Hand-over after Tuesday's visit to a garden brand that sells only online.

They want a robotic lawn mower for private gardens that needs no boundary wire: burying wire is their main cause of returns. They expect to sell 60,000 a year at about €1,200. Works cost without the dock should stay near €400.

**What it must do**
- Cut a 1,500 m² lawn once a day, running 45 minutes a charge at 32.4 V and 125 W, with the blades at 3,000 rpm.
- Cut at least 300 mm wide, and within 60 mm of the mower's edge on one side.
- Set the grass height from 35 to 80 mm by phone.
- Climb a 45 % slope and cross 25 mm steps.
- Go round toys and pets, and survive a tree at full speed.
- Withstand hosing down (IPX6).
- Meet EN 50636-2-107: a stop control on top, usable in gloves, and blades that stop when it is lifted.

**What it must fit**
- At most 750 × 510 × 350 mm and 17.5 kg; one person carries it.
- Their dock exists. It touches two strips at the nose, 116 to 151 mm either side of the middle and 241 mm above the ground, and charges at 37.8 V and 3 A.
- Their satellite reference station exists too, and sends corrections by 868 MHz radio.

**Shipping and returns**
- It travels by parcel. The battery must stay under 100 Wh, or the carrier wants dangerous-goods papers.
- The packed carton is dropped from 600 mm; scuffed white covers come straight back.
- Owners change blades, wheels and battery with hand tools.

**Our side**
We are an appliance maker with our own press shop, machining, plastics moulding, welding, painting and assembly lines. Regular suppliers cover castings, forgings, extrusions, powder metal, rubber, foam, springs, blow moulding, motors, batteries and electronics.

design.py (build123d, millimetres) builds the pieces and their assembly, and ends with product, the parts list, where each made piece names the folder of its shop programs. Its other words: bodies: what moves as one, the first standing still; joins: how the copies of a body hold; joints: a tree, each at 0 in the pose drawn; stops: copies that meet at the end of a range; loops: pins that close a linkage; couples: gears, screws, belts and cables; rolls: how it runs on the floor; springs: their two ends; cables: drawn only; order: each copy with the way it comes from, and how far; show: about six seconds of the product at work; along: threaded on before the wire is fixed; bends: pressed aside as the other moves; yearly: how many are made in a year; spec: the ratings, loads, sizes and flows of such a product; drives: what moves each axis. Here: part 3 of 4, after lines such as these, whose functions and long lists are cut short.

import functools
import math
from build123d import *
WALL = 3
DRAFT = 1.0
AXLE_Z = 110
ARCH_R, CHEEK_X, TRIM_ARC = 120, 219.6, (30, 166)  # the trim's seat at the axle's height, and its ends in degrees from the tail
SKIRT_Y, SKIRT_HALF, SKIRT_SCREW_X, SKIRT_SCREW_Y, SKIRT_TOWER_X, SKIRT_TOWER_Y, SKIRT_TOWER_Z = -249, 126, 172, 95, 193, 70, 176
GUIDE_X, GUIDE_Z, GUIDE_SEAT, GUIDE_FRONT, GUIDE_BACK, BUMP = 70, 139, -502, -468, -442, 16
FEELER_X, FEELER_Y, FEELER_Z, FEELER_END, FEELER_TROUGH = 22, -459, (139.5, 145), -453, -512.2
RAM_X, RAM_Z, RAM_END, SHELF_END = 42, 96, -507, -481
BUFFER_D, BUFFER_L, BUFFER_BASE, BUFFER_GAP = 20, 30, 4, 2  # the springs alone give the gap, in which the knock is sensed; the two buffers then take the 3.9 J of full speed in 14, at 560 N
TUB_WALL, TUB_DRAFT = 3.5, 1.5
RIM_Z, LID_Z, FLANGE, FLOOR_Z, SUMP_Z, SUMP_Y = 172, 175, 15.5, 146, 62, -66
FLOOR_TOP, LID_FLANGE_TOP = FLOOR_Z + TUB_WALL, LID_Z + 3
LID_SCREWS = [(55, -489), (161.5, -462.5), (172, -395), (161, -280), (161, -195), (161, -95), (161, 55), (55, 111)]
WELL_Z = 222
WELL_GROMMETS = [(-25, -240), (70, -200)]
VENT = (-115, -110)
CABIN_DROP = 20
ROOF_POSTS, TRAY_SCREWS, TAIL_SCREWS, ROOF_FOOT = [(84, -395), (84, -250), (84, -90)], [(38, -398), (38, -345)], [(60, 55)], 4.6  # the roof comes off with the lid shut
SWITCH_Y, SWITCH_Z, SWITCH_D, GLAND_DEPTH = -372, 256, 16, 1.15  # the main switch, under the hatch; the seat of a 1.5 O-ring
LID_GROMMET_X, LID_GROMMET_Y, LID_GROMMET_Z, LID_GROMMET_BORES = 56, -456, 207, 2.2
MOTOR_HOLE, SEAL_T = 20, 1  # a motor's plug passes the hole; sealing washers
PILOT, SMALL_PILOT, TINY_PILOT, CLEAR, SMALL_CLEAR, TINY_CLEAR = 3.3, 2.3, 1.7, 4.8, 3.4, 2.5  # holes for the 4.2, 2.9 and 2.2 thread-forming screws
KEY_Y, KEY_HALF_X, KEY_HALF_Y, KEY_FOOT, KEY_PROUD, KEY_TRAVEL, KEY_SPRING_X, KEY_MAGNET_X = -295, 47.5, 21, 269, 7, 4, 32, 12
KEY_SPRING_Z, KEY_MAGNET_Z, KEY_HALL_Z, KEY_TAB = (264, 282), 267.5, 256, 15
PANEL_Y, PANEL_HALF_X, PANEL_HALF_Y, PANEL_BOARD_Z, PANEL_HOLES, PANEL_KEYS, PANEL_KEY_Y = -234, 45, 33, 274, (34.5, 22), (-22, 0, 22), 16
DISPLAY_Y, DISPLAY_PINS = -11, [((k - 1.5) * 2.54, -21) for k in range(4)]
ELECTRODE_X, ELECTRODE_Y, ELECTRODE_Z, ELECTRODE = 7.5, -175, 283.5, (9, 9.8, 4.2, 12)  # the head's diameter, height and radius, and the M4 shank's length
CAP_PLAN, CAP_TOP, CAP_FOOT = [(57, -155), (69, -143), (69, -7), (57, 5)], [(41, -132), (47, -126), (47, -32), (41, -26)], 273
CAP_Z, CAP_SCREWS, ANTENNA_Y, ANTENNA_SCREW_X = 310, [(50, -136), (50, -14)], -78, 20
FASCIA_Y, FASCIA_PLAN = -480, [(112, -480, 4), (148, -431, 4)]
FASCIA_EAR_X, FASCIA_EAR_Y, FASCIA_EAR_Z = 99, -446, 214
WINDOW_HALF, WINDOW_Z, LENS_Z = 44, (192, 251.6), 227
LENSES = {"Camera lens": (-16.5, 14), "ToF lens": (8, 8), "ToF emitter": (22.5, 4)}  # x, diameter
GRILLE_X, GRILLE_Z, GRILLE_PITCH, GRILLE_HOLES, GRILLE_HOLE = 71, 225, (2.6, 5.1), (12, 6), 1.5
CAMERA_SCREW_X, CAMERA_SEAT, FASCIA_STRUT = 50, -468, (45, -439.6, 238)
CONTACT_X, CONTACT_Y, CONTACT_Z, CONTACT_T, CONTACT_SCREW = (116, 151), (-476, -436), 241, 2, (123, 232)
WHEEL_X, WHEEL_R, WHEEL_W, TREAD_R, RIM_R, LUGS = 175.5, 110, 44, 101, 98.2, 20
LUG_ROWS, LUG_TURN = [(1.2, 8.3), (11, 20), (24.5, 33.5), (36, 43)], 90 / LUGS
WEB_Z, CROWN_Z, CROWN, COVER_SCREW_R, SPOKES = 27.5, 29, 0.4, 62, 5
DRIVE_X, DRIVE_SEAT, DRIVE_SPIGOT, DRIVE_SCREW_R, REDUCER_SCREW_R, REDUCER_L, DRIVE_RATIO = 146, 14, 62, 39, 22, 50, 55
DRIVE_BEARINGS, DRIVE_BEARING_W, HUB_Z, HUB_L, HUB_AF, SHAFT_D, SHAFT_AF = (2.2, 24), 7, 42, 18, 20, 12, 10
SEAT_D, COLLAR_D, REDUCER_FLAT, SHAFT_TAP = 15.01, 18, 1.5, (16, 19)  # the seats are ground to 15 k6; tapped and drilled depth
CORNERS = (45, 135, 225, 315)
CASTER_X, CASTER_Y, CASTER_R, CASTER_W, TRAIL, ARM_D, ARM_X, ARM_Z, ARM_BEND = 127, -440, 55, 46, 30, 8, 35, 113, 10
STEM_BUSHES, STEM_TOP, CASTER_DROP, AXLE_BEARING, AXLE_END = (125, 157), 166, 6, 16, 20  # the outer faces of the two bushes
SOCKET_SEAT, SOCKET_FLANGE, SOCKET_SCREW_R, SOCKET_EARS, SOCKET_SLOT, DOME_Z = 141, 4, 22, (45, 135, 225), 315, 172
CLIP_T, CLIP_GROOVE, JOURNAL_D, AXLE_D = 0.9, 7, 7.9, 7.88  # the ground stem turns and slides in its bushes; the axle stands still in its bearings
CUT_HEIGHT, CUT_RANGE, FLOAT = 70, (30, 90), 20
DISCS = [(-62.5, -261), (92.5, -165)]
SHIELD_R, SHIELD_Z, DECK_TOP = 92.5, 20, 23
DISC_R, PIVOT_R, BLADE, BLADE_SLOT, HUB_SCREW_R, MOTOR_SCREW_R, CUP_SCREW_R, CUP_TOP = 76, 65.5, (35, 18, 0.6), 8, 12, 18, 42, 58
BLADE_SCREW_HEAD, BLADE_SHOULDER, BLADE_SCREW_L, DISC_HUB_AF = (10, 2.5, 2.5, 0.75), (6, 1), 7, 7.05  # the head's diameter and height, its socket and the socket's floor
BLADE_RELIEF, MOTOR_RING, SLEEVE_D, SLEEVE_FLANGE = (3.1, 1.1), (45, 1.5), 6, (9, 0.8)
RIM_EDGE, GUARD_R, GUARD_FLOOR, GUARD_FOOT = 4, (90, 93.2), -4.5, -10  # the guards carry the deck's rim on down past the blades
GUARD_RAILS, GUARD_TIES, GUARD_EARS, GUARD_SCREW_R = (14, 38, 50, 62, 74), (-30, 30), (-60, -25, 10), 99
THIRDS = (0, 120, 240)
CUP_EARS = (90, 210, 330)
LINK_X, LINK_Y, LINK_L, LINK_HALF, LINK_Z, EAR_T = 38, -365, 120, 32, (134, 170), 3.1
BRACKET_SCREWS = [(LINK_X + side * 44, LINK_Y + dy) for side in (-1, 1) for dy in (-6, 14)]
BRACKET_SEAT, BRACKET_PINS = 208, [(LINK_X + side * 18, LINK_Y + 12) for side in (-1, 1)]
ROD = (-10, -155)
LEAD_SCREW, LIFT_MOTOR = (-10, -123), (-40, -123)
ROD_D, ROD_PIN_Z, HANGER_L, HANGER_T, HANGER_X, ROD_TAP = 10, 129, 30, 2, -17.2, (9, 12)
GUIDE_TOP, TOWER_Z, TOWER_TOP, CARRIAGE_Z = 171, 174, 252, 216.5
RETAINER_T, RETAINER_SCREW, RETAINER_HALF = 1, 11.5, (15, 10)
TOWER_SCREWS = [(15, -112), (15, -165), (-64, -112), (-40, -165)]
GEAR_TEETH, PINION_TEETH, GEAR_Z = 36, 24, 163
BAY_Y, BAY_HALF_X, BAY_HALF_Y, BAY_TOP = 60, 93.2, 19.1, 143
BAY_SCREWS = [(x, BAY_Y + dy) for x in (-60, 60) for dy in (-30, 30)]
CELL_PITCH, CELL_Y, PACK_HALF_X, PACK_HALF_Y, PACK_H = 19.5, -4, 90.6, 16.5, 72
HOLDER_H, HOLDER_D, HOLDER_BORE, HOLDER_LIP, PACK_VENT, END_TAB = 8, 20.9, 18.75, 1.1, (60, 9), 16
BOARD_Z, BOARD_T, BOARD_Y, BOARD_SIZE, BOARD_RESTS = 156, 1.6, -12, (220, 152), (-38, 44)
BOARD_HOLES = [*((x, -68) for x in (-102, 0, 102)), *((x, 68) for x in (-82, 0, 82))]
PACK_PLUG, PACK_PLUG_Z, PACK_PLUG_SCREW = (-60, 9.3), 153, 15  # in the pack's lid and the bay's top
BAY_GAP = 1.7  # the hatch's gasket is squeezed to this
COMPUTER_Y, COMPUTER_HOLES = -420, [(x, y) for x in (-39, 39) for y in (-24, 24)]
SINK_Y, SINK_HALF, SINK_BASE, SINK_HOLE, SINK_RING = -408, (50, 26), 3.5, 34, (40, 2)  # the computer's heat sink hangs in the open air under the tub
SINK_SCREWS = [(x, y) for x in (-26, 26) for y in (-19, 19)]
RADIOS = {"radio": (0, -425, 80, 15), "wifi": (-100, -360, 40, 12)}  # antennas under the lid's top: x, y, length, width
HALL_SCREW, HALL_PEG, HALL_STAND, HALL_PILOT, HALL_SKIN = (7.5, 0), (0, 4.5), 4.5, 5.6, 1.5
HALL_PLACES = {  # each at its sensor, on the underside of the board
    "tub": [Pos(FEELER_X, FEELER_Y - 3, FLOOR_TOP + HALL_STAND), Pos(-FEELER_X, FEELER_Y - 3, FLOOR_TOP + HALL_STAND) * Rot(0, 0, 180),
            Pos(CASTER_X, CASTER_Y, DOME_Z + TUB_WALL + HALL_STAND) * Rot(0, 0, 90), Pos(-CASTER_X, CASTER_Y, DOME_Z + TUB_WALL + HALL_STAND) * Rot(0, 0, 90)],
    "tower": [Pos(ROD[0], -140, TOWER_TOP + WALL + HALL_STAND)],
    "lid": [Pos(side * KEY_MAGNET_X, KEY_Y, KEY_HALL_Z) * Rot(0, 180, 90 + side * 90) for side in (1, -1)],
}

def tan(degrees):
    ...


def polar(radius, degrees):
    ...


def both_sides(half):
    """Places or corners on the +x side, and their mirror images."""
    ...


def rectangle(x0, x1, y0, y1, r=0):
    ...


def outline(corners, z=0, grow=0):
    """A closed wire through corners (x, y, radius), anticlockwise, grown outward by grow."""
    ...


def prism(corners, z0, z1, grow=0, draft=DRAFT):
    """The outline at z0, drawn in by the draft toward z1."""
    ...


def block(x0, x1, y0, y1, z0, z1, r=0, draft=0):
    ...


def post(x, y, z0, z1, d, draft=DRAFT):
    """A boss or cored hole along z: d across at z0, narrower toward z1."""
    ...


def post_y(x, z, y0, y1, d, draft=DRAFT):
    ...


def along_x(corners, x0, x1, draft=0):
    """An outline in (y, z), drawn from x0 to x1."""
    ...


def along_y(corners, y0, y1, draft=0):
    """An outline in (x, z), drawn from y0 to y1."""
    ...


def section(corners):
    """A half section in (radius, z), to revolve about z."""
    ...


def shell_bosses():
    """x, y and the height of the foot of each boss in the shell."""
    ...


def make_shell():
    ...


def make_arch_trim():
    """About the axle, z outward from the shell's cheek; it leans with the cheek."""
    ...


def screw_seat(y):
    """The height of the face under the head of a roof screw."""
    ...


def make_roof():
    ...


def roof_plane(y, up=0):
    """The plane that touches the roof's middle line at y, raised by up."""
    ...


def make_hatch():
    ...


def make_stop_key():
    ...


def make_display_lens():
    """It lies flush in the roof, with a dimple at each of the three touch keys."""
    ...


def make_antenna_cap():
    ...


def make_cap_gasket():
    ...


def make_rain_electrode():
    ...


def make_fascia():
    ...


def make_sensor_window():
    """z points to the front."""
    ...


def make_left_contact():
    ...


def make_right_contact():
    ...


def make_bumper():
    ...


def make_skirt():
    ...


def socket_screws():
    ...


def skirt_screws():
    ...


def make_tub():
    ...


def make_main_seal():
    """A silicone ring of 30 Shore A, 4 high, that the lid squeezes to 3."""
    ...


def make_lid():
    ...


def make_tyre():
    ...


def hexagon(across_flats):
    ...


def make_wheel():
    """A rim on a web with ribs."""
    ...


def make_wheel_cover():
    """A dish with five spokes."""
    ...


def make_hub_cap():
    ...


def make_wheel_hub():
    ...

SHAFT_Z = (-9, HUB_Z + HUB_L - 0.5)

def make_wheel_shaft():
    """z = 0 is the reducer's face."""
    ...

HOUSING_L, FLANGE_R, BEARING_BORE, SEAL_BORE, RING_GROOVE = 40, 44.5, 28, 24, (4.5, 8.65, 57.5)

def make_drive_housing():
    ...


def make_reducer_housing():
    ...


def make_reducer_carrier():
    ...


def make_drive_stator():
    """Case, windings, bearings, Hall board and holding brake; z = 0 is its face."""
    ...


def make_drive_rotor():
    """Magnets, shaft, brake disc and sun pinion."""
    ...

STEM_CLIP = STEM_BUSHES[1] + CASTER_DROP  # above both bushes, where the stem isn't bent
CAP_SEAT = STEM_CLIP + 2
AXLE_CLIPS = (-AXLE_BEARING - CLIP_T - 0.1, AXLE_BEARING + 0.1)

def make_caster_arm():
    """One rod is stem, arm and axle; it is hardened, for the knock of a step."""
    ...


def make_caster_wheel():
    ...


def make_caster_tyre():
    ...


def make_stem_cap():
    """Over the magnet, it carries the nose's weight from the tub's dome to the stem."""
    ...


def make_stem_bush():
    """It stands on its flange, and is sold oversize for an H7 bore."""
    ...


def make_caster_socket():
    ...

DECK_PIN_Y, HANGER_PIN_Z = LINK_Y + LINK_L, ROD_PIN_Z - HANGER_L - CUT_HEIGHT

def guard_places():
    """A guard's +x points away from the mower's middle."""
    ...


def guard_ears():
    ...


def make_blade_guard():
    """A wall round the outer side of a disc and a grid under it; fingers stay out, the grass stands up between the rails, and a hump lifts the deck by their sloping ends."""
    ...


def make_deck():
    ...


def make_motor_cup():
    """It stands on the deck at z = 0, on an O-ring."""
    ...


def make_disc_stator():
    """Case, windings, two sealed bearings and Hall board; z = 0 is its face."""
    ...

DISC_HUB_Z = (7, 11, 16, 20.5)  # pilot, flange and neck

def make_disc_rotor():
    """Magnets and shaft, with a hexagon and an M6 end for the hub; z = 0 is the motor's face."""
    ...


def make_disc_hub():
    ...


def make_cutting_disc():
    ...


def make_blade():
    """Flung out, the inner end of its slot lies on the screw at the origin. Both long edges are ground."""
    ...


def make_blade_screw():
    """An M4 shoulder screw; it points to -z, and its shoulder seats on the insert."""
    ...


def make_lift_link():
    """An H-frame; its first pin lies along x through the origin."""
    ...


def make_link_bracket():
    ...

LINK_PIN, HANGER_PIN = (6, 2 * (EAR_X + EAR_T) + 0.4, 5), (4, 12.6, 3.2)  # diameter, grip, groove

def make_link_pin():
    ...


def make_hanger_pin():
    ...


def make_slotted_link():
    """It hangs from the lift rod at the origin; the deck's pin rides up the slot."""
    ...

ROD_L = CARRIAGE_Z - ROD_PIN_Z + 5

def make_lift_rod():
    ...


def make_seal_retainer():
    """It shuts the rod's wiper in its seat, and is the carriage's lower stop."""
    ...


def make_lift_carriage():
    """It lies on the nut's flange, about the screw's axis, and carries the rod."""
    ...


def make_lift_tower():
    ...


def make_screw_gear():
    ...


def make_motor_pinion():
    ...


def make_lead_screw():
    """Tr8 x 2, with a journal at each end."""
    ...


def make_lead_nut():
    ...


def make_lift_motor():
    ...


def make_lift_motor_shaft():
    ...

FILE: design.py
# ---------------------------------------------------------------- battery and electronics
CELL_XS = [(k - 4) * CELL_PITCH for k in range(9)]
HOLDER_PADS = CELL_XS[1::3]
PACK_PLAN = rectangle(-PACK_HALF_X, PACK_HALF_X, -PACK_HALF_Y, PACK_HALF_Y, 4)
STRAP_T, GASKET_T, PAD_PLAN, PAD_T, CASE_DRAFT = 0.3, 2.5, rectangle(-72, 72, -7, 7, 3), 6, 0.6


def make_battery_case():
    with BuildPart() as part:
        add(prism(PACK_PLAN, 0, PACK_H, draft=-CASE_DRAFT))
        add(prism(PACK_PLAN, 2, PACK_H, -2, -CASE_DRAFT), mode=Mode.SUBTRACT)
    return part.part


def cell_holder(upper):
    """Nine rings in a row, from the plane of the cells' ends. A lip covers the can's rim round each plus pole, and legs keep the cells off the protection board."""
    wall = PACK_HALF_Y - 2.2 + upper * (PACK_H - 15) * tan(CASE_DRAFT)
    with BuildPart() as part:
        add([*(post(x, 0, 0, HOLDER_H, HOLDER_D) for x in CELL_XS), block(CELL_XS[0], CELL_XS[-1], -5, 5, 0, HOLDER_H, draft=DRAFT)])
        add([block(x - 0.8, x + 0.8, 0, wall - CELL_Y, 0, HOLDER_H - 1, draft=DRAFT) for x in (CELL_XS[0], CELL_XS[-1])])
        add([block(x - 1.2, x + 1.2, min(-wall - CELL_Y, -HOLDER_D / 2), 0, 0, HOLDER_H - 1, draft=DRAFT) for x in HOLDER_PADS])
        add([post(x, 0, HOLDER_H, HOLDER_LIP * (k % 2 != upper), HOLDER_BORE, 0.8) for k, x in enumerate(CELL_XS)], mode=Mode.SUBTRACT)
        add([post(x, 0, 0, HOLDER_LIP, 9, 0) for x in CELL_XS], mode=Mode.SUBTRACT)
    return part.part


def make_lower_cell_holder():
    return cell_holder(False)


def make_upper_cell_holder():
    return cell_holder(True)


def make_battery_lid():
    with BuildPart() as part:
        add(prism(PACK_PLAN, 0, 2, 0.75, 0))
        add(prism(PACK_PLAN, 0, -2, -1.4) - prism(PACK_PLAN, 0, -2, -2.8, -DRAFT))
        add([Pos(*PACK_PLUG) * block(-9.1, 9.1, -3.1, 3.1, 0, 3, 1.1), post(*PACK_VENT, 0, 3, 5, 0)], mode=Mode.SUBTRACT)
    return part.part


def make_battery_socket():
    """z = 0 is the underside of the pack's lid; the nose has a lead-in."""
    with BuildPart() as part:
        add([block(-11, 11, -4, 4, -1.5, 0, 1), block(-9, 9, -3, 3, 0, 10.5, 1), block(-9, 9, -3, 3, 10.5, 12, 1, 30)])
    return part.part


def make_battery_plug():
    """z = 0 is under its flange; the shroud takes the socket's nose as the pack is pushed home."""
    with BuildPart() as part:
        add([block(-11, 11, -5, 5, -12, 0, 2), block(-PACK_PLUG_SCREW - 4, PACK_PLUG_SCREW + 4, -5, 5, 0, 2, 2)])
        add([block(-9.1, 9.1, -3.1, 3.1, -12, -4.5, 1), *(post(side * PACK_PLUG_SCREW, 0, 0, 2, SMALL_CLEAR, 0) for side in (1, -1))], mode=Mode.SUBTRACT)
    return part.part


def make_cell_strap():
    with BuildPart() as part:
        with BuildSketch():
            RectangleRounded(CELL_PITCH + 8, 8, 1)
            with Locations((-CELL_PITCH / 2, 0), (CELL_PITCH / 2, 0)):
                SlotOverall(4, 1, mode=Mode.SUBTRACT)  # between the two spot welds
        extrude(amount=STRAP_T)
    return part.part


def make_end_tab():
    """It is welded to an end cell, and takes the pack's lead well away from it."""
    with BuildPart() as part:
        with BuildSketch():
            add(Face(outline(rectangle(-4, 4, -4, END_TAB, 1))))
            SlotOverall(4, 1, rotation=90, mode=Mode.SUBTRACT)  # between the two spot welds
        extrude(amount=STRAP_T)
    return part.part


def bay_plan():
    return rectangle(-BAY_HALF_X, BAY_HALF_X, -BAY_HALF_Y, BAY_HALF_Y, 4)


def make_battery_hatch():
    """z = 0 is the tub's underside; the bosses stop the squeeze of the gasket."""
    with BuildPart() as part:
        add(prism(rectangle(-BAY_HALF_X - 9, BAY_HALF_X + 9, -35.5, 35.5, 12), -BAY_GAP, -BAY_GAP - WALL, draft=2))
        add([post(x, y - BAY_Y, -BAY_GAP, 0, 9.5, 0) for x, y in BAY_SCREWS])
        add(prism(bay_plan(), -BAY_GAP, 1.2, -0.3) - prism(bay_plan(), -BAY_GAP, 1.2, -2.1, -DRAFT))  # it sets the hatch and the gasket in the bay
        add([block(-80, 80, y - 0.9, y + 0.9, -BAY_GAP, 2, draft=DRAFT) for y in (-9, 9)])  # the pack stands on these
        add([post(x, y - BAY_Y, -5, 1, CLEAR, 0) for x, y in BAY_SCREWS], mode=Mode.SUBTRACT)
    return part.part


def make_hatch_gasket():
    with BuildPart() as part:
        add(prism(bay_plan(), 0, GASKET_T, 5.5, 0))
        add(prism(bay_plan(), 0, GASKET_T, 0, 0), mode=Mode.SUBTRACT)
    return part.part


def make_battery_pad():
    with BuildPart() as part:
        add(prism(PAD_PLAN, 0, PAD_T, draft=0))
    return part.part


def circuit_board(plan, holes):
    with BuildPart() as part:
        extrude(Face(outline(plan)), amount=BOARD_T)
        add([post(x, y, 0, BOARD_T, d, 0) for x, y, d in holes], mode=Mode.SUBTRACT)
    return part.part


BOARDS = {  # outline, and holes as x, y, diameter
    "main": (rectangle(-BOARD_SIZE[0] / 2, BOARD_SIZE[0] / 2, -BOARD_SIZE[1] / 2, BOARD_SIZE[1] / 2, 4), [(x, y, 3.2) for x, y in BOARD_HOLES]),
    "panel": (rectangle(-40, 40, -27.5, 27.5, 3), [(a * PANEL_HOLES[0], b * PANEL_HOLES[1], TINY_CLEAR) for a in (1, -1) for b in (1, -1)]),
    "hall": (rectangle(-7, 20, -7.5, 7.5, 1.5), [(*HALL_SCREW, TINY_CLEAR), (*HALL_PEG, 2.2)]),
}


def make_main_board():
    return circuit_board(*BOARDS["main"])


def make_panel_board():
    plan, holes = BOARDS["panel"]
    return circuit_board(plan, [*holes, *((x, y, 1) for x, y in DISPLAY_PINS)])


def make_display():
    """z = 0 is the top of the panel board, to which it is taped; its pins are soldered from below."""
    with BuildPart() as part:
        add([block(-28, 28, DISPLAY_Y - 12, DISPLAY_Y + 12, 0, 6.5), *(post(x, y, 0, -3, 0.9, 0) for x, y in DISPLAY_PINS)])
    return part.part


def make_hall_board():
    return circuit_board(*BOARDS["hall"])


def make_computer():
    """Its board, its sockets, and underneath the processor with its heat block and thermal pad."""
    over = SINK_Y - COMPUTER_Y
    with BuildPart() as part:
        add([block(-44, 44, -29, 29, 0, BOARD_T, 3), block(-11, 11, over - 11, over + 11, 0, FLOOR_Z - BOARD_Z), *(block(side * 36, side * 44, -15, 15, BOARD_T, 5) for side in (1, -1))])
        add([post(x, y, 0, BOARD_T, 3.2, 0) for x, y in COMPUTER_HOLES], mode=Mode.SUBTRACT)
    return part.part


def sink_section():
    """In (y, z): a base with six fins."""
    half, fins = SINK_HALF[1], [p for k in range(6) for y in [9.5 * (2.5 - k)] for p in ((y + 1.2, SINK_BASE), (y + 0.8, 26.5), (y - 0.8, 26.5), (y - 1.2, SINK_BASE))]
    return [(-half, 0), (half, 0), (half, SINK_BASE), *fins, (-half, SINK_BASE)]


def make_heat_spreader():
    with BuildPart() as part:
        add(along_x(sink_section(), -SINK_HALF[0], SINK_HALF[0]))
        add([post(x, y, 0, SINK_BASE, SMALL_CLEAR, 0) for x, y in SINK_SCREWS], mode=Mode.SUBTRACT)
    return part.part


def make_main_switch():
    """z = 0 is under its flange; the button moves inside the boot."""
    return bought_round([(0, -18), (6.5, -18), (6.5, -12), (SWITCH_D / 2, -12), (SWITCH_D / 2, 0), (11, 0), (11, 2, 1), (7, 2), (7, 8, 3), (0, 8)])


def make_buffer():
    """It stands on its steel washer, with its screw deep inside."""
    return bought_round([(2.3, 0), (BUFFER_D / 2, 0), (BUFFER_D / 2, BUFFER_L, 2), (4.3, BUFFER_L), (4.3, BUFFER_BASE), (2.3, BUFFER_BASE)])


def make_sensor_module():
    """In its place behind the window."""
    with BuildPart() as part:
        add([along_y(rectangle(-40, 40, LENS_Z - 17, LENS_Z + 17, 4), FASCIA_Y + 2 + WALL, -450), along_y(rectangle(-54, 54, LENS_Z - 5, LENS_Z + 5, 3), CAMERA_SEAT, CAMERA_SEAT + 2)])
        add([post_y(side * CAMERA_SCREW_X, LENS_Z, -470, -460, 3.2, 0) for side in (1, -1)], mode=Mode.SUBTRACT)
    return part.part


def lens(d):
    """A barrel with a domed glass; it looks along z from the module's face."""
    with BuildPart() as part:
        revolve(section([(0, 0), (d / 2, 0), (d / 2, 4.4), (d * 0.36, 4.4), (d * 0.3, 4.9, d / 8), (0, 4.9 + d / 20)]), Axis.Z)
    return part.part


def make_antenna():
    with BuildPart() as part:
        add([post(0, 0, 0, 6, 76, 0), block(-25, 25, -25, 25, 6, 12, 5), block(-18, 18, -18, 18, 12, 17, 4)])
        add([post(side * ANTENNA_SCREW_X, 0, 0, 7, 3, 0) for side in (1, -1)], mode=Mode.SUBTRACT)
    return part.part


def bought_round(corners):
    with BuildPart() as part:
        revolve(section(corners), Axis.Z)
    return part.part


def bought_block(length, width, height):
    with BuildPart() as part:
        Box(length, width, height, align=(Align.CENTER, Align.CENTER, Align.MIN))
    return part.part


def ring(bore, outside, width):
    return bought_round(rectangle(bore / 2, outside / 2, 0, width))


def grommet(hole, bore, places=(0,)):
    """It stands on the face from which it is pushed in; it is split, to go round a cable that has its plug on."""
    r = hole / 2
    with BuildPart() as part:
        revolve(section([(0, -2), (r + 2, -2), (r + 2, 0), (r + 0.55, 0), (r + 0.55, WALL), (r + 1.3, WALL), (r, WALL + 2), (0, WALL + 2)]), Axis.Z)
        add([post(x, 0, -2, WALL + 2, bore, 0) for x in places], mode=Mode.SUBTRACT)
    return part.part


def sealed_ring(bore, land, outside, width):
    """A bearing's outer ring with its seals, which lie back from its faces."""
    return bought_round([(bore / 2, 0.3), (land / 2, 0.3), (land / 2, 0), (outside / 2, 0), (outside / 2, width), (land / 2, width), (land / 2, width - 0.3), (bore / 2, width - 0.3)])


def o_ring(bore, cord):
    with BuildPart() as part:
        Torus((bore + cord) / 2, cord / 2)
    return part.part


def screw(d, length, head, height, point=0.0):
    """Its origin is under the head, and it points to -z. With a point, it forms its own thread."""
    tip = [(0.1 * d, -length), (d / 2, point - length)] if point else [(0.39 * d, -length), (d / 2, 0.12 * d - length)]
    with BuildPart() as part:
        revolve(section([(0, -length), *tip, (d / 2, 0), (head / 2, 0), (head / 2, height, height * 0.55), (0, height)]), Axis.Z)
        add(prism(hexagon(0.6 * d), height, height * 0.4, draft=0), mode=Mode.SUBTRACT)
    return part.part


def tapping_screw(d, length):
    return screw(d, length, 1.9 * d, 0.83 * d, 0.8 * d)


def nut(d, across_flats, height):
    with BuildPart() as part:
        add(prism(hexagon(across_flats), 0, height, draft=0))
        Cylinder(d / 2, 3 * height, mode=Mode.SUBTRACT)
    return part.part


def e_clip(groove, outside, thickness):
    """DIN 6799; it opens toward +x."""
    with BuildPart() as part:
        with BuildSketch():
            Circle(outside / 2)
            Circle(groove / 2, mode=Mode.SUBTRACT)
            with Locations((outside / 2, 0)):
                Rectangle(outside, 0.84 * groove, mode=Mode.SUBTRACT)
        extrude(amount=thickness)
    return part.part


def make_guide_bolt():
    """ISO 7379, shoulder 8 x 60, M6."""
    shoulder = GUIDE_SEAT - GUIDE_BACK
    with BuildPart() as part:
        revolve(section([(0, shoulder - 10), (2.4, shoulder - 10), (3, shoulder - 9.4), (3, shoulder), (3.98, shoulder), (3.98, 0), (6.5, 0), (6.5, 5.5), (0, 5.5)]), Axis.Z)
        add(prism(hexagon(4), 5.5, 2.2, draft=0), mode=Mode.SUBTRACT)
    return part.part


SPRINGS = {"bumper": (1.0, 11, GUIDE_FRONT - GUIDE_SEAT), "key": (0.6, 8, KEY_SPRING_Z[1] - KEY_SPRING_Z[0]), "caster": (0.8, 14, DOME_Z - CAP_SEAT)}  # wire, outside, fitted length


def coil_spring(wire, outside, length):
    return ring(outside - 2 * wire, outside, length)


def make_bumper_spring():
    return coil_spring(*SPRINGS["bumper"])


def make_caster_spring():
    return coil_spring(*SPRINGS["caster"])


def make_key_spring():
    return coil_spring(*SPRINGS["key"])


# ---------------------------------------------------------------- where the pieces go
UP, FORWARD, BACKWARD, LEFT = Rot(180, 0, 0), Rot(-90, 0, 0), Rot(90, 0, 0), Rot(0, 90, 0)  # a screw then points up, to the nose, to the tail, to -x
SIDES = (1, -1)
AXLES = [Pos(0, 0, AXLE_Z) * Rot(0, side * 90, 0) for side in SIDES]
DRIVES, WHEELS = [a * Pos(0, 0, DRIVE_X) for a in AXLES], [a * Pos(0, 0, WHEEL_X) for a in AXLES]
CASTERS = [Pos(side * CASTER_X, CASTER_Y) for side in SIDES]
SOCKET_TURNS = (0, -90)
CASTER_WHEELS = [c * Pos(0, TRAIL, CASTER_R) * LEFT for c in CASTERS]
DECK = Pos(0, 0, CUT_HEIGHT)
CUTTERS = [DECK * Pos(x, y) for x, y in DISCS]
BLADE_ANGLES = [[20 + a for a in THIRDS], [80 + a for a in THIRDS]]
PIVOTS = [c * Rot(0, 0, a) * Pos(PIVOT_R, 0) for c, angles in zip(CUTTERS, BLADE_ANGLES) for a in angles]
SPUN = [c * Rot(0, 0, angles[0]) for c, angles in zip(CUTTERS, BLADE_ANGLES)]
LINK_PINS = [Pos(LINK_X + LINK_PIN[1] / 2, y, z) * LEFT for y in (LINK_Y, DECK_PIN_Y) for z in LINK_Z]
HANGER_PINS = [Pos(HANGER_X - 0.2, ROD[1], ROD_PIN_Z) * Rot(0, -90, 0), Pos(HANGER_X + HANGER_T + 0.2, ROD[1], ROD_PIN_Z - HANGER_L) * LEFT]
CARRIAGE, PINION = Pos(*LEAD_SCREW, CARRIAGE_Z), Pos(*LIFT_MOTOR) * Rot(0, 0, 180 / PINION_TEETH)
PACK, BAY_PLUG = Pos(0, BAY_Y, SUMP_Z + 2), Pos(PACK_PLUG[0], BAY_Y + PACK_PLUG[1], PACK_PLUG_Z)
CELL_Z = 2 + STRAP_T
HALLS = [place for places in HALL_PLACES.values() for place in places]
PANEL = Pos(0, PANEL_Y, PANEL_BOARD_Z)
SENSOR_FACE = FASCIA_Y + 2 + WALL

RAMS = [Pos(side * RAM_X, RAM_END, RAM_Z) * FORWARD for side in SIDES]
RADIO_PLACES = {name: Pos(x, 0) * roof_plane(y, -CABIN_DROP - WALL).location * UP for name, (x, y, _, _) in RADIOS.items()}

if __name__ == "__main__":
    screw_16, screw_19, tiny_6, small_9 = (tapping_screw(*size) for size in ((4.2, 16), (4.2, 19), (2.2, 6.5), (2.9, 9.5)))
    m4_8, m4_10, m3_8, wheel_bolt = screw(4, 8, 7.6, 2.2), screw(4, 10, 7.6, 2.2), screw(3, 8, 5.6, 2.4), screw(6, 16, 10, 6)
    inner_6902, outer_6902, inner_608, outer_608 = ring(15, 19.2, DRIVE_BEARING_W), ring(19.8, BEARING_BORE, DRIVE_BEARING_W), ring(8, 12.5, 7), sealed_ring(13.1, 19.2, 22, 7)
    magnet, motor_grommet, lid_grommet, caster_clip = bought_round(rectangle(0, 4, 0, 4)), grommet(MOTOR_HOLE, 5), grommet(12, 3, (-LID_GROMMET_BORES, LID_GROMMET_BORES)), e_clip(CLIP_GROOVE, 14, CLIP_T)
    electrode_ring, sealing_ring, motor_ring, roof_plug = o_ring(4, 1.5), ring(5, 7.5, SEAL_T), o_ring(*MOTOR_RING), bought_round([(0, -1), (4, -1), (4, -4), (4.88, -4), (4.93, 0), (0, 0)])
    sleeve = bought_round([(2.15, 0), (SLEEVE_FLANGE[0] / 2, 0), (SLEEVE_FLANGE[0] / 2, SLEEVE_FLANGE[1]), (SLEEVE_D / 2, SLEEVE_FLANGE[1]), (SLEEVE_D / 2, SLEEVE_FLANGE[1] + WALL), (2.15, SLEEVE_FLANGE[1] + WALL)])
    blade_insert, guide_insert = bought_round(rectangle(2, 2.5, -6, 0)), bought_round(rectangle(3, 3.5, -10, 0))
    cell = bought_round([(0, 0), (8.8, 0), (9.2, 0.5), (9.2, 63.3), (8.8, 63.8), (3.3, 63.8), (3.3, 65), (0, 65)])
    touch_pad, shaft_seal, wheel_washer, housing_ring, cup_ring = bought_round(rectangle(0, 5, 0, 10.6)), ring(15, SEAL_BORE, 7), ring(6.4, 25, 1.5), o_ring(RING_GROOVE[2], 3), o_ring(65, 2)
    link_clip, hanger_clip, hub_nut, electrode_nut = e_clip(5, 11, 0.7), e_clip(3.2, 7, 0.6), nut(6, 10, 5.2), nut(4, 7, 5)
    trim, skirt, electrode, tyre, wheel, cover, hub_cap, wheel_hub = make_arch_trim(), make_skirt(), make_rain_electrode(), make_tyre(), make_wheel(), make_wheel_cover(), make_hub_cap(), make_wheel_hub()
    shaft, housing, reducer, carrier, drive_stator, drive_rotor = make_wheel_shaft(), make_drive_housing(), make_reducer_housing(), make_reducer_carrier(), make_drive_stator(), make_drive_rotor()
    arm, caster_wheel, caster_tyre, socket = make_caster_arm(), make_caster_wheel(), make_caster_tyre(), make_caster_socket()
    cup, disc_stator, disc_rotor, disc_hub, disc, blade, blade_screw = make_motor_cup(), make_disc_stator(), make_disc_rotor(), make_disc_hub(), make_cutting_disc(), make_blade(), make_blade_screw()
    link, link_pin, hanger_pin, strap, pad, hall = make_lift_link(), make_link_pin(), make_hanger_pin(), make_cell_strap(), make_battery_pad(), make_hall_board()
    stem_bush, stem_cap, caster_spring, guard, buffer, end_tab = make_stem_bush(), make_stem_cap(), make_caster_spring(), make_blade_guard(), make_buffer(), make_end_tab()
    guide_bolt, bumper_spring, key_spring = make_guide_bolt(), make_bumper_spring(), make_key_spring()
    assembly = Compound(children=[
        make_tub(),  # Tub-1
        Pos(0, 0, RIM_Z) * make_main_seal(),  # Main seal-1
        make_lid(),  # Lid-1
        *[Pos(x, y, LID_FLANGE_TOP) * screw_16 for x, y in both_sides(LID_SCREWS)],  # Lid screw
        Pos(*VENT, FLOOR_Z) * bought_round([(0, -4), (8.5, -4, 1), (8.5, 0), (6, 0), (6, 6), (0, 6)]),  # Pressure vent-1
        *[Pos(x, y, WELL_Z + (TUB_WALL + WALL) / 2) * UP * motor_grommet for x, y in WELL_GROMMETS],  # Motor grommet
        *[Pos(side * LID_GROMMET_X, LID_GROMMET_Y, LID_GROMMET_Z - WALL) * lid_grommet for side in SIDES],  # Lid grommet
        *[c * Pos(0, 0, DECK_TOP + CUP_TOP) * UP * motor_grommet for c in CUTTERS],  # Motor grommet
        make_shell(),  # Shell-1
        *[Pos(x, y, z - 3 if z == SKIRT_TOWER_Z else RIM_Z - 3) * UP * screw_19 for x, y, z in shell_bosses()],  # Shell screw
        *[Rot(0, 0, turn) * Pos(CHEEK_X, 0, AXLE_Z) * Rot(0, -DRAFT, 0) * Plane.YZ.location * Rot(0, 0, start) * trim for turn, start in ((0, TRIM_ARC[0]), (180, 180 - TRIM_ARC[1]))],  # Arch trim
        *[Pos(0, SKIRT_Y) * Rot(0, 0, turn) * skirt for turn in (0, 180)],  # Skirt
        *[Pos(x, y, FLOOR_Z - WALL) * UP * screw_16 for x, y in skirt_screws()],  # Skirt screw
        make_bumper(),  # Bumper-1
        *[Pos(side * GUIDE_X, GUIDE_SEAT, GUIDE_Z) * FORWARD * guide_insert for side in SIDES],  # Guide insert
        *[Pos(side * GUIDE_X, GUIDE_BACK, GUIDE_Z) * FORWARD * guide_bolt for side in SIDES],  # Guide bolt, thread lock
        *[Pos(side * GUIDE_X, GUIDE_SEAT, GUIDE_Z) * FORWARD * bumper_spring for side in SIDES],  # Bumper spring
        *[ram * buffer for ram in RAMS],  # Bumper buffer
        *[ram * Pos(0, 0, BUFFER_BASE) * screw_16 for ram in RAMS],  # Buffer screw
        *[Pos(side * FEELER_X, FEELER_Y, FEELER_Z[1] - 4) * magnet for side in SIDES],  # Magnet
        make_roof(),  # Roof-1
        *[Pos(x, y, screw_seat(y)) * screw_16 for x, y in both_sides(TRAY_SCREWS) + both_sides(TAIL_SCREWS)],  # Roof screw
        *[Pos(x, y, screw_seat(y) + 9) * roof_plug for x, y in both_sides(TAIL_SCREWS)],  # Roof plug
        Pos(0, SWITCH_Y, SWITCH_Z) * make_main_switch(),  # Main switch-1
        Pos(0, SWITCH_Y, SWITCH_Z - GLAND_DEPTH / 2) * o_ring(SWITCH_D, 1.5),  # Switch O-ring-1
        Pos(0, SWITCH_Y, SWITCH_Z - WALL) * UP * nut(SWITCH_D, 19, 4),  # Switch nut-1
        RADIO_PLACES["radio"] * bought_block(*RADIOS["radio"][2:], 0.8),  # Radio antenna-1
        RADIO_PLACES["wifi"] * bought_block(*RADIOS["wifi"][2:], 0.8),  # Wi-Fi antenna-1
        make_hatch(),  # Hatch-1
        make_stop_key(),  # Stop key-1
        *[Pos(side * KEY_SPRING_X, KEY_Y, KEY_SPRING_Z[0]) * key_spring for side in SIDES],  # Key spring
        *[Pos(side * KEY_MAGNET_X, KEY_Y, KEY_MAGNET_Z) * magnet for side in SIDES],  # Magnet
        roof_plane(PANEL_Y).location * make_display_lens(),  # Display lens-1
        PANEL * make_panel_board(),  # Panel board-1
        PANEL * Pos(0, 0, BOARD_T) * make_display(),  # Display-1
        *[PANEL * Pos(x, PANEL_KEY_Y, BOARD_T) * touch_pad for x in PANEL_KEYS],  # Touch pad
        *[PANEL * Pos(x, y) * UP * tiny_6 for x, y, _ in BOARDS["panel"][1]],  # Panel screw
        *[Pos(side * ELECTRODE_X, ELECTRODE_Y, ELECTRODE_Z) * Rot(0, 0, 30) * electrode for side in SIDES],  # Rain electrode
        *[Pos(side * ELECTRODE_X, ELECTRODE_Y, ELECTRODE_Z - GLAND_DEPTH / 2) * electrode_ring for side in SIDES],  # Electrode O-ring
        *[Pos(side * ELECTRODE_X, ELECTRODE_Y, ELECTRODE_Z - WALL) * UP * electrode_nut for side in SIDES],  # Electrode nut
        Pos(0, ANTENNA_Y, CAP_FOOT) * make_antenna(),  # Satellite antenna-1
        *[Pos(side * ANTENNA_SCREW_X, ANTENNA_Y, CAP_FOOT - WALL) * UP * m3_8 for side in SIDES],  # Antenna screw
        Pos(0, 0, CAP_FOOT) * make_cap_gasket(),  # Cap gasket-1
        make_antenna_cap(),  # Antenna cap-1
        *[Pos(x, y, CAP_FOOT - WALL) * UP * small_9 for x, y in both_sides(CAP_SCREWS)],  # Cap screw
        make_fascia(),  # Fascia-1
        *[Pos(side * FASCIA_EAR_X, FASCIA_EAR_Y, FASCIA_EAR_Z + 3) * small_9 for side in SIDES],  # Fascia screw
        Pos(0, FASCIA_Y + 2) * BACKWARD * make_sensor_window(),  # Sensor window-1
        make_sensor_module(),  # Camera module-1
        Pos(LENSES["Camera lens"][0], SENSOR_FACE, LENS_Z) * BACKWARD * lens(LENSES["Camera lens"][1]),  # Camera lens-1
        Pos(LENSES["ToF lens"][0], SENSOR_FACE, LENS_Z) * BACKWARD * lens(LENSES["ToF lens"][1]),  # ToF lens-1
        Pos(LENSES["ToF emitter"][0], SENSOR_FACE, LENS_Z) * BACKWARD * lens(LENSES["ToF emitter"][1]),  # ToF emitter-1
        *[Pos(side * CAMERA_SCREW_X, CAMERA_SEAT + 2, LENS_Z) * FORWARD * small_9 for side in SIDES],  # Camera screw
        Pos(GRILLE_X + 2, FASCIA_Y + WALL, GRILLE_Z) * FORWARD * bought_round([(15, 0), (17, 0), (17, 3), (8, 4), (8, 7), (0, 7), (0, 2), (15, 1)]),  # Speaker-1
        make_left_contact(),  # Left charging contact-1
        make_right_contact(),  # Right charging contact-1
        *[Pos(side * CONTACT_SCREW[0], CONTACT_Y[1], CONTACT_SCREW[1]) * FORWARD * small_9 for side in SIDES],  # Contact screw
        *[d * housing for d in DRIVES],  # Drive housing
        *[d * Pos(0, 0, (RING_GROOVE[0] + RING_GROOVE[1]) / 2) * housing_ring for d in DRIVES],  # Housing O-ring
        *[d * Pos(*polar(DRIVE_SCREW_R, a), DRIVE_SEAT + 4) * screw_16 for d in DRIVES for a in CORNERS],  # Drive screw
        *[d * Pos(0, 0, z) * inner_6902 for d in DRIVES for z in DRIVE_BEARINGS],  # Axle bearing inner
        *[d * Pos(0, 0, z) * outer_6902 for d in DRIVES for z in DRIVE_BEARINGS],  # Axle bearing outer
        *[d * Pos(0, 0, HOUSING_L - 7) * shaft_seal for d in DRIVES],  # Shaft seal
        *[d * shaft for d in DRIVES],  # Wheel shaft
        *[d * reducer for d in DRIVES],  # Reducer housing
        *[d * carrier for d in DRIVES],  # Reducer carrier
        *[d * Pos(*polar(REDUCER_SCREW_R, a), 4) * sealing_ring for d in DRIVES for a in CORNERS],  # Sealing ring
        *[d * Pos(*polar(REDUCER_SCREW_R, a), 4 + SEAL_T) * m4_10 for d in DRIVES for a in CORNERS],  # Reducer screw, thread lock
        *[d * Pos(0, 0, -REDUCER_L) * drive_stator for d in DRIVES],  # Drive stator
        *[d * Pos(0, 0, -REDUCER_L) * drive_rotor for d in DRIVES],  # Drive rotor
        *[d * Pos(0, 0, HUB_Z) * wheel_hub for d in DRIVES],  # Wheel hub
        *[w * wheel for w in WHEELS],  # Wheel
        *[w * Rot(0, 0, -LUG_TURN) * tyre for w in WHEELS],  # Tyre
        *[w * cover for w in WHEELS],  # Wheel cover
        *[w * Pos(*polar(COVER_SCREW_R, k * 360 / SPOKES), WEB_Z) * UP * small_9 for w in WHEELS for k in range(SPOKES)],  # Cover screw
        *[d * Pos(0, 0, HUB_Z + HUB_L) * wheel_washer for d in DRIVES],  # Wheel washer
        *[d * Pos(0, 0, HUB_Z + HUB_L + 1.5) * wheel_bolt for d in DRIVES],  # Wheel bolt, thread lock
        *[w * hub_cap for w in WHEELS],  # Hub cap
        *[c * Rot(0, 0, turn) * socket for c, turn in zip(CASTERS, SOCKET_TURNS)],  # Caster socket
        *[Pos(x, y, SOCKET_SEAT - SOCKET_FLANGE) * UP * screw_16 for x, y in socket_screws()],  # Socket screw
        *[c * Pos(0, 0, z) * Rot(flip, 0, 0) * stem_bush for c in CASTERS for z, flip in zip(STEM_BUSHES, (0, 180))],  # Stem bush
        *[c * arm for c in CASTERS],  # Caster arm
        *[c * Pos(0, 0, STEM_CLIP) * Rot(0, 0, turn + SOCKET_SLOT - 180) * caster_clip for c, turn in zip(CASTERS, SOCKET_TURNS)],  # Stem clip
        *[c * Pos(0, 0, STEM_TOP) * magnet for c in CASTERS],  # Magnet
        *[c * stem_cap for c in CASTERS],  # Stem cap
        *[c * Pos(0, 0, CAP_SEAT) * caster_spring for c in CASTERS],  # Caster spring
        *[w * caster_wheel for w in CASTER_WHEELS],  # Caster wheel
        *[w * caster_tyre for w in CASTER_WHEELS],  # Caster tyre
        *[w * Pos(0, 0, z) * inner_608 for w in CASTER_WHEELS for z in (-AXLE_BEARING, AXLE_BEARING - 7)],  # Caster bearing inner
        *[w * Pos(0, 0, z) * outer_608 for w in CASTER_WHEELS for z in (-AXLE_BEARING, AXLE_BEARING - 7)],  # Caster bearing outer
        *[w * Pos(0, 0, z) * Rot(0, 0, 180) * caster_clip for w in CASTER_WHEELS for z in AXLE_CLIPS],  # Axle clip
        DECK * make_deck(),  # Deck-1
        *[c * Pos(0, 0, DECK_TOP - 0.575) * motor_ring for c in CUTTERS],  # Motor O-ring
        *[c * Pos(0, 0, DECK_TOP) * disc_stator for c in CUTTERS],  # Disc stator
        *[s * Pos(0, 0, DECK_TOP) * disc_rotor for s in SPUN],  # Disc rotor
        *[c * Pos(*polar(MOTOR_SCREW_R, a), SHIELD_Z - SLEEVE_FLANGE[1]) * sleeve for c in CUTTERS for a in CORNERS],  # Motor sleeve
        *[c * Pos(*polar(MOTOR_SCREW_R, a), SHIELD_Z - SLEEVE_FLANGE[1]) * UP * m4_10 for c in CUTTERS for a in CORNERS],  # Motor screw, thread lock
        *[c * Pos(0, 0, DECK_TOP + 0.75) * cup_ring for c in CUTTERS],  # Cup O-ring
        *[c * Pos(0, 0, DECK_TOP) * cup for c in CUTTERS],  # Motor cup
        *[c * Pos(*polar(CUP_SCREW_R, a), SHIELD_Z) * UP * small_9 for c in CUTTERS for a in CUP_EARS],  # Cup screw
        *[s * disc_hub for s in SPUN],  # Disc hub
        *[s * Pos(0, 0, DISC_HUB_Z[0]) * UP * hub_nut for s in SPUN],  # Hub nut, thread lock
        *[s * disc for s in SPUN],  # Cutting disc
        *[s * Pos(*polar(HUB_SCREW_R, a), 8) * UP * m4_8 for s in SPUN for a in THIRDS],  # Disc screw, thread lock
        *[p * Pos(0, 0, 1) * UP * blade_insert for p in PIVOTS],  # Blade insert
        *[p * blade for p in PIVOTS],  # Blade
        *[p * UP * blade_screw for p in PIVOTS],  # Blade screw, thread lock
        *[DECK * place * guard for place in guard_places()],  # Blade guard
        *[DECK * ear * Pos(GUARD_SCREW_R, 0, RIM_EDGE - WALL) * UP * screw_16 for ear in guard_ears()],  # Guard screw
        make_link_bracket(),  # Link bracket-1
        *[Pos(x, y, BRACKET_SEAT - 3) * UP * screw_16 for x, y in BRACKET_SCREWS],  # Bracket screw
        *[Pos(LINK_X, LINK_Y, z) * link for z in LINK_Z],  # Lift link
        *[p * link_pin for p in LINK_PINS],  # Link pin
        *[p * Pos(0, 0, -LINK_PIN[1] - 0.72) * Rot(0, 0, 90) * link_clip for p in LINK_PINS],  # Link clip
        Pos(HANGER_X, ROD[1], ROD_PIN_Z) * Plane.YZ.location * make_slotted_link(),  # Slotted link-1
        *[p * hanger_pin for p in HANGER_PINS],  # Hanger pin
        *[p * Pos(0, 0, -HANGER_PIN[1] - 0.65) * Rot(0, 0, 90) * hanger_clip for p in HANGER_PINS],  # Hanger clip
        Pos(*ROD, ROD_PIN_Z - 5) * make_lift_rod(),  # Lift rod-1
        Pos(*ROD, GUIDE_TOP - 4) * ring(ROD_D, 16, 4),  # Rod seal-1
        Pos(*ROD, GUIDE_TOP) * make_seal_retainer(),  # Seal retainer-1
        *[Pos(ROD[0] + side * RETAINER_SCREW, ROD[1], GUIDE_TOP + RETAINER_T) * tiny_6 for side in SIDES],  # Retainer screw
        Pos(*ROD, CARRIAGE_Z + 3) * m4_10,  # Rod screw, thread lock-1
        CARRIAGE * make_lift_carriage(),  # Lift carriage-1
        CARRIAGE * Pos(0, -17, 6) * magnet,  # Magnet
        CARRIAGE * make_lead_nut(),  # Lead nut-1
        *[CARRIAGE * Pos(side * 8, 0, -3.5) * UP * small_9 for side in SIDES],  # Nut screw
        Pos(*LEAD_SCREW) * make_lead_screw(),  # Lead screw-1
        Pos(*LEAD_SCREW, 152) * ring(5, 8.5, 5),  # Screw bearing inner-1
        Pos(*LEAD_SCREW, 152) * ring(9.1, 16, 5),  # Screw bearing outer-1
        Pos(*LEAD_SCREW, GEAR_Z) * make_screw_gear(),  # Screw gear-1
        PINION * Pos(0, 0, GEAR_Z) * make_motor_pinion(),  # Motor pinion-1
        Pos(*LIFT_MOTOR, TOWER_Z + 3) * make_lift_motor(),  # Lift motor-1
        PINION * Pos(0, 0, TOWER_Z + 3) * make_lift_motor_shaft(),  # Lift motor shaft-1
        *[Pos(LIFT_MOTOR[0], LIFT_MOTOR[1] + way * 8.5, TOWER_Z) * UP * m3_8 for way in SIDES],  # Lift motor screw, thread lock
        make_lift_tower(),  # Lift tower-1
        *[Pos(x, y, TOWER_Z + 3) * screw_16 for x, y in TOWER_SCREWS],  # Tower screw
        PACK * make_battery_case(),  # Battery case-1
        *[PACK * Pos(x, CELL_Y, CELL_Z + 65 * (k % 2)) * Rot(180 * (k % 2), 0, 0) * cell for k, x in enumerate(CELL_XS)],  # Cell
        *[PACK * Pos(x + CELL_PITCH / 2, CELL_Y, CELL_Z + 65 if k % 2 else 2) * strap for k, x in enumerate(CELL_XS[:-1])],  # Cell strap
        *[PACK * Pos(x, CELL_Y, z) * end_tab for x, z in ((CELL_XS[0], CELL_Z + 65), (CELL_XS[-1], 2))],  # End tab
        PACK * Pos(0, CELL_Y, CELL_Z) * make_lower_cell_holder(),  # Lower cell holder-1
        PACK * Pos(0, CELL_Y, CELL_Z + 65) * Rot(0, 180, 0) * make_upper_cell_holder(),  # Upper cell holder-1
        PACK * Pos(0, PACK_HALF_Y - 2, 2) * Rot(-CASE_DRAFT, 0, 0) * Pos(0, -3.5, 4) * bought_block(146, 7, 52),  # Protection board-1
        *[PACK * Pos(0, CELL_Y, z) * pad for z in (PACK_H - 5.2, PACK_H + 2)],  # Battery pad
        PACK * Pos(0, 0, PACK_H) * make_battery_lid(),  # Battery lid-1
        PACK * Pos(*PACK_VENT, PACK_H + 2) * bought_round(rectangle(0, 5, 0, 0.3)),  # Battery vent-1
        PACK * Pos(*PACK_PLUG, PACK_H) * make_battery_socket(),  # Battery socket-1
        BAY_PLUG * make_battery_plug(),  # Battery plug-1
        *[BAY_PLUG * Pos(side * PACK_PLUG_SCREW, 0, 2) * small_9 for side in SIDES],  # Plug screw
        Pos(0, BAY_Y, SUMP_Z - (BAY_GAP + GASKET_T) / 2) * make_hatch_gasket(),  # Hatch gasket-1
        Pos(0, BAY_Y, SUMP_Z) * make_battery_hatch(),  # Battery hatch-1
        *[Pos(x, y, SUMP_Z - BAY_GAP - WALL) * UP * screw_16 for x, y in BAY_SCREWS],  # Hatch screw
        Pos(0, BOARD_Y, BOARD_Z) * make_main_board(),  # Main board-1
        *[Pos(x, BOARD_Y + y, BOARD_Z + BOARD_T) * small_9 for x, y in BOARD_HOLES],  # Board screw
        Pos(0, COMPUTER_Y, BOARD_Z) * make_computer(),  # Computing module-1
        *[Pos(x, COMPUTER_Y + y, BOARD_Z + BOARD_T) * small_9 for x, y in COMPUTER_HOLES],  # Board screw
        Pos(0, SINK_Y, FLOOR_Z + 0.75) * o_ring(*SINK_RING),  # Spreader O-ring-1
        Pos(0, SINK_Y, FLOOR_Z) * UP * make_heat_spreader(),  # Heat spreader-1
        *[Pos(x, SINK_Y + y, FLOOR_Z - SINK_BASE) * UP * small_9 for x, y in SINK_SCREWS],  # Spreader screw
        *[place * hall for place in HALLS],  # Hall board
        *[place * Pos(*HALL_SCREW, BOARD_T) * tiny_6 for place in HALLS],  # Hall screw
    ])


# ---------------------------------------------------------------- the product
def copies(name, first, last=None):
    return [f"{name}-{k}" for k in range(first, (last or first) + 1)]


def share(name, count, k):
    """The k-th set of count copies."""
    return copies(name, k * count + 1, (k + 1) * count)


def made(name, material, finish, **more):
    return {name: {"folder": name.split(",")[0].lower().replace(" ", "_"), "material": material, "finish": finish, **more}}


def bought(what, *names, **more):
    return {name: {"bought": what, **more} for name in names}


def bearing(size, place, grams):
    return {f"{place} bearing {ring_}": {"bought": f"ball bearing {size}", "material": "bearing steel 100Cr6", "finish": "steel", "grams": grams * part} for ring_, part in (("inner", 0.3), ("outer", 0.7))}


def thread(d, pitch, x, y, z0, z1, male=False):
    return {"male": male, "d": d, "pitch": pitch, "from": [x, y, z0], "to": [x, y, z1]}


def point(place):
    return [round(v, 3) for v in place.position]


def put(names, way=None, travel=None, **more):
    step = {"put": [names] if isinstance(names, str) else names, **more}
    return {**step, "from": way, "travel": travel} if way else step


def scaled(way, factor):
    return [v * factor for v in way]


X, Y, Z, MINUS_X, MINUS_Y, MINUS_Z = [1, 0, 0], [0, 1, 0], [0, 0, 1], [-1, 0, 0], [0, -1, 0], [0, 0, -1]
WHITE, GREY, DARK, BLACK, RUBBER = "#f4f4f7 plastic", "#4a4b4e plastic", "#323335 plastic", "#1c1c1d plastic", "black rubber"
GEARMOTOR = "brushless motor 32 V 45 W 3400 rpm with Hall encoder, spring-applied holding brake and three-stage planetary reducer 55:1"
DISC_MOTOR = "brushless motor 32 V 55 W 3000 rpm with Hall encoder"
LIFT_GEARMOTOR = "DC gear motor 25 mm 32 V 3 W 225 rpm 0.12 N m with encoder and suppression capacitors"
LEAD_SCREW_UNIT = "lead screw Tr8x2 with machined ends and flanged nut"
CAMERA = "sealed fisheye camera and time-of-flight sensor module 5 V 2 W"
BLADE_SCREW, HUB_NUT, DISC_SCREW, WHEEL_BOLT, GUIDE_BOLT, REDUCER_SCREW, MOTOR_SCREW, ROD_SCREW, LIFT_SCREW = (f"{name}, thread lock" for name in (
    "Blade screw", "Hub nut", "Disc screw", "Wheel bolt", "Guide bolt", "Reducer screw", "Motor screw", "Rod screw", "Lift motor screw"))

pieces = {
    **made("Tub", "PP-GF30", DARK), **made("Lid", "ASA", GREY), **made("Main seal", "silicone", "light grey rubber"), **made("Shell", "ASA", WHITE), **made("Roof", "ASA", WHITE),
    **made("Arch trim", "ASA", DARK), **made("Skirt", "PP", DARK), **made("Bumper", "PP", DARK), **made("Hatch", "ASA", WHITE), **made("Stop key", "ASA", "#e8474f plastic"),
    **made("Display lens", "PC", "#23272f plastic"), **made("Antenna cap", "ASA", DARK), **made("Cap gasket", "foam", RUBBER), **made("Fascia", "ASA", GREY),
    **made("Sensor window", "PC", "#0b0b0c plastic"), **made("Left charging contact", "brass C260", "nickel"), **made("Right charging contact", "brass C260", "nickel"),
    **made("Rain electrode", "stainless steel 304", "stainless steel", threads=[thread(4, 0.7, 0, 0, -1, -ELECTRODE[3], True)]),
    **made("Bumper spring", "stainless steel 304", "stainless steel"), **made("Key spring", "stainless steel 304", "stainless steel"), **made("Caster spring", "stainless steel 304", "stainless steel"),
    **made("Drive housing", "aluminium A380", "aluminium"), **made("Wheel hub", "sintered stainless steel", "stainless steel"),
    **made("Wheel shaft", "stainless steel 303", "stainless steel", threads=[thread(6, 1, 0, 0, SHAFT_Z[1], SHAFT_Z[1] - SHAFT_TAP[0])]),
    **made("Wheel", "PP", BLACK), **made("Tyre", "TPE", RUBBER), **made("Wheel cover", "ASA", DARK), **made("Hub cap", "PP", GREY),
    **made("Caster socket", "PA6-GF30", BLACK), **made("Caster arm", "stainless steel 420", "blackened steel"), **made("Caster wheel", "PP", BLACK), **made("Caster tyre", "TPE", RUBBER),
    **made("Stem cap", "acetal (POM)", "white plastic"), **made("Blade guard", "PP-GF30", BLACK), **made("Seal retainer", "stainless steel 304", "stainless steel"),
    **made("Deck", "PP-GF30", BLACK), **made("Motor cup", "PP-GF30", BLACK), **made("Cutting disc", "PA6-GF30", "#2b2f38 plastic"), **made("Blade", "stainless steel 420", "stainless steel"),
    **made("Disc hub", "aluminium 6061-T6", "aluminium", threads=[thread(4, 0.7, *polar(HUB_SCREW_R, a), *DISC_HUB_Z[1:3]) for a in THIRDS]),
    **made(BLADE_SCREW, "stainless steel 304", "stainless steel", threads=[thread(4, 0.7, 0, 0, -2.1, -BLADE_SCREW_L, True)]),
    **made("Link bracket", "PA6-GF30", BLACK), **made("Lift link", "PA6-GF30", BLACK), **made("Link pin", "stainless steel 304", "stainless steel"),
    **made("Hanger pin", "stainless steel 304", "stainless steel"), **made("Slotted link", "phosphor bronze", "bronze"),
    **made("Lift rod", "stainless steel 303", "stainless steel", threads=[thread(4, 0.7, 0, 0, ROD_L, ROD_L - ROD_TAP[0])]),
    **made("Lift carriage", "PA6-GF30", BLACK), **made("Lift tower", "PA6-GF30", BLACK), **made("Screw gear", "acetal (POM)", "white plastic"), **made("Motor pinion", "PA6", "cream plastic"),
    **made("Battery case", "PC-ABS V0", BLACK), **made("Battery lid", "PC-ABS V0", BLACK), **made("Battery pad", "foam", RUBBER),
    **made("Lower cell holder", "PC-ABS V0", BLACK), **made("Upper cell holder", "PC-ABS V0", BLACK),
    **made("Cell strap", "nickel silver", "nickel silver"), **made("End tab", "nickel silver", "nickel silver"),
    **made("Battery hatch", "PP-GF30", DARK), **made("Hatch gasket", "foam", RUBBER), **made("Heat spreader", "aluminium 6063-T6", "black anodised aluminium"),
    **made("Main board", "FR4", "green"), **made("Panel board", "FR4", "green"), **made("Hall board", "FR4", "green"),
    **bought("TAPPING 4.2x16", "Lid screw", "Skirt screw", "Roof screw", "Drive screw", "Socket screw", "Bracket screw", "Tower screw", "Hatch screw", "Guard screw", "Buffer screw", finish="stainless steel"),
    **bought("TAPPING 4.2x19", "Shell screw", finish="stainless steel"), **bought("TAPPING 2.2x6.5", "Panel screw", "Hall screw", "Retainer screw", finish="stainless steel"),
    **bought("TAPPING 2.9x9.5", "Cap screw", "Fascia screw", "Camera screw", "Contact screw", "Cover screw", "Cup screw", "Nut screw", "Board screw", "Plug screw", "Spreader screw", finish="stainless steel"),
    **bought("ISO7380 M4x10", REDUCER_SCREW, MOTOR_SCREW, ROD_SCREW, finish="stainless steel"),
    **bought("ISO7380 M4x8", DISC_SCREW, finish="stainless steel"), **bought("ISO7045 M3x8", "Antenna screw", LIFT_SCREW, finish="stainless steel"),
    **bought("ISO4762 M6x16", WHEEL_BOLT, finish="stainless steel"), **bought("ISO4032 M6", HUB_NUT, finish="stainless steel"), **bought("ISO10511 M4", "Electrode nut", finish="stainless steel"),
    **bought("wide washer 6.4 x 25 x 1.5", "Wheel washer", finish="stainless steel", material="stainless steel 304"),
    **bought("shoulder screw ISO 7379 8 x 60, M6", GUIDE_BOLT, finish="stainless steel", material="stainless steel 304", threads=[thread(6, 1, 0, 0, GUIDE_SEAT - GUIDE_BACK, GUIDE_SEAT - GUIDE_BACK - 10, True)]),
    **bought("flanged polymer plain bush 8 x 10 x 10, dry running", "Stem bush", finish="grey plastic", material="PA6-GF30"),
    **bought("flanged compression limiter for M4, 4.3 x 6 x 3", "Motor sleeve", finish="stainless steel", material="stainless steel 304"),
    **bought("cellular polyurethane buffer 20 x 30 on a steel washer", "Bumper buffer", finish="cream rubber", material="foam", grams=6),
    **bought("ribbed cover plug for a 10 mm hole", "Roof plug", finish=WHITE, material="LDPE"),
    **bought("INSERT M6x10", "Guide insert"), **bought("INSERT M4x6", "Blade insert"), **bought("MAGNET 8x4", "Magnet"),
    **bought("DIN6799 7", "Stem clip", "Axle clip", finish="stainless steel"), **bought("DIN6799 5", "Link clip", finish="stainless steel"), **bought("DIN6799 3.2", "Hanger clip", finish="stainless steel"),

    **bearing("6902-2RS, 15 x 28 x 7", "Axle", 17), **bearing("625-2RS, 5 x 16 x 5", "Screw", 5), **bearing("608-2RS, 8 x 22 x 7", "Caster", 12),
    **bought("ORING 57.5x3", "Housing O-ring", material="rubber EPDM"), **bought("ORING 65x2", "Cup O-ring", material="rubber EPDM"), **bought("ORING 45x1.5", "Motor O-ring", material="rubber EPDM"),
    **bought("ORING 4x1.5", "Electrode O-ring", material="rubber EPDM"), **bought("ORING 16x1.5", "Switch O-ring", material="rubber EPDM"), **bought("ORING 40x2", "Spreader O-ring", material="rubber EPDM"),
    **bought("sealing washer DIN 7603 A 5 x 7.5 x 1", "Sealing ring", material="aluminium 5052", finish="aluminium"),
    **bought("radial shaft seal 15 x 24 x 7", "Shaft seal", material="rubber NBR", finish=RUBBER, grams=5), **bought("rod wiper seal 10 x 16 x 4", "Rod seal", material="rubber NBR", finish=RUBBER, grams=1),
    **bought("split sealing grommet for a 20 mm hole and a 5 mm cable", "Motor grommet", material="rubber EPDM", finish=RUBBER, grams=2),
    **bought("split sealing grommet for a 12 mm hole and two 3 mm cables", "Lid grommet", material="rubber EPDM", finish=RUBBER, grams=1),
    **bought("sealed three-pole blade socket 20 A", "Battery socket", finish=BLACK, grams=3), **bought("three-pole blade plug 20 A with flange and lead", "Battery plug", finish=BLACK, grams=6),
    **bought("push-on push-off switch 48 V 2 A under a sealing boot, IP67, M16x1", "Main switch", finish=BLACK, grams=12, threads=[thread(SWITCH_D, 1, 0, 0, -2, -12, True)]),
    **bought("panel nut M16x1", "Switch nut", finish=BLACK, material="PA6", threads=[thread(SWITCH_D, 1, 0, 0, 0, 4)]),
    **bought("self-adhesive vent patch 10 mm, a membrane on polyester", "Battery vent", material="PET", finish="white plastic"),
    **bought("self-adhesive antenna 868 to 915 MHz with its coaxial lead", "Radio antenna", finish=BLACK, material="FR4", grams=4),
    **bought("self-adhesive antenna 2.4 GHz with its coaxial lead", "Wi-Fi antenna", finish=BLACK, material="FR4", grams=2),
    **bought("weld-on pressure vent 12 mm with PTFE membrane", "Pressure vent", material="PP", finish=BLACK, grams=2),
    **bought(GEARMOTOR, "Reducer housing", finish="steel", grams=690, threads=[thread(4, 0.7, *polar(REDUCER_SCREW_R, a), 0, -9) for a in CORNERS]),
    **bought(GEARMOTOR, "Reducer carrier", finish="steel", grams=85), **bought(GEARMOTOR, "Drive stator", finish="black paint", grams=550), **bought(GEARMOTOR, "Drive rotor", finish="steel", grams=150),
    **bought(DISC_MOTOR, "Disc stator", finish="aluminium", grams=440, threads=[thread(4, 0.7, *polar(MOTOR_SCREW_R, a), 0, 8) for a in CORNERS]),
    **bought(DISC_MOTOR, "Disc rotor", finish="steel", grams=120, threads=[thread(6, 1, 0, 0, DISC_HUB_Z[0] - DECK_TOP + 1, DISC_HUB_Z[0] - DECK_TOP - 6.5, True)]),
    **bought(LIFT_GEARMOTOR, "Lift motor", finish="steel", grams=100, threads=[thread(3, 0.5, 0, way * 8.5, 0, 6) for way in SIDES]), **bought(LIFT_GEARMOTOR, "Lift motor shaft", finish="steel", grams=3),
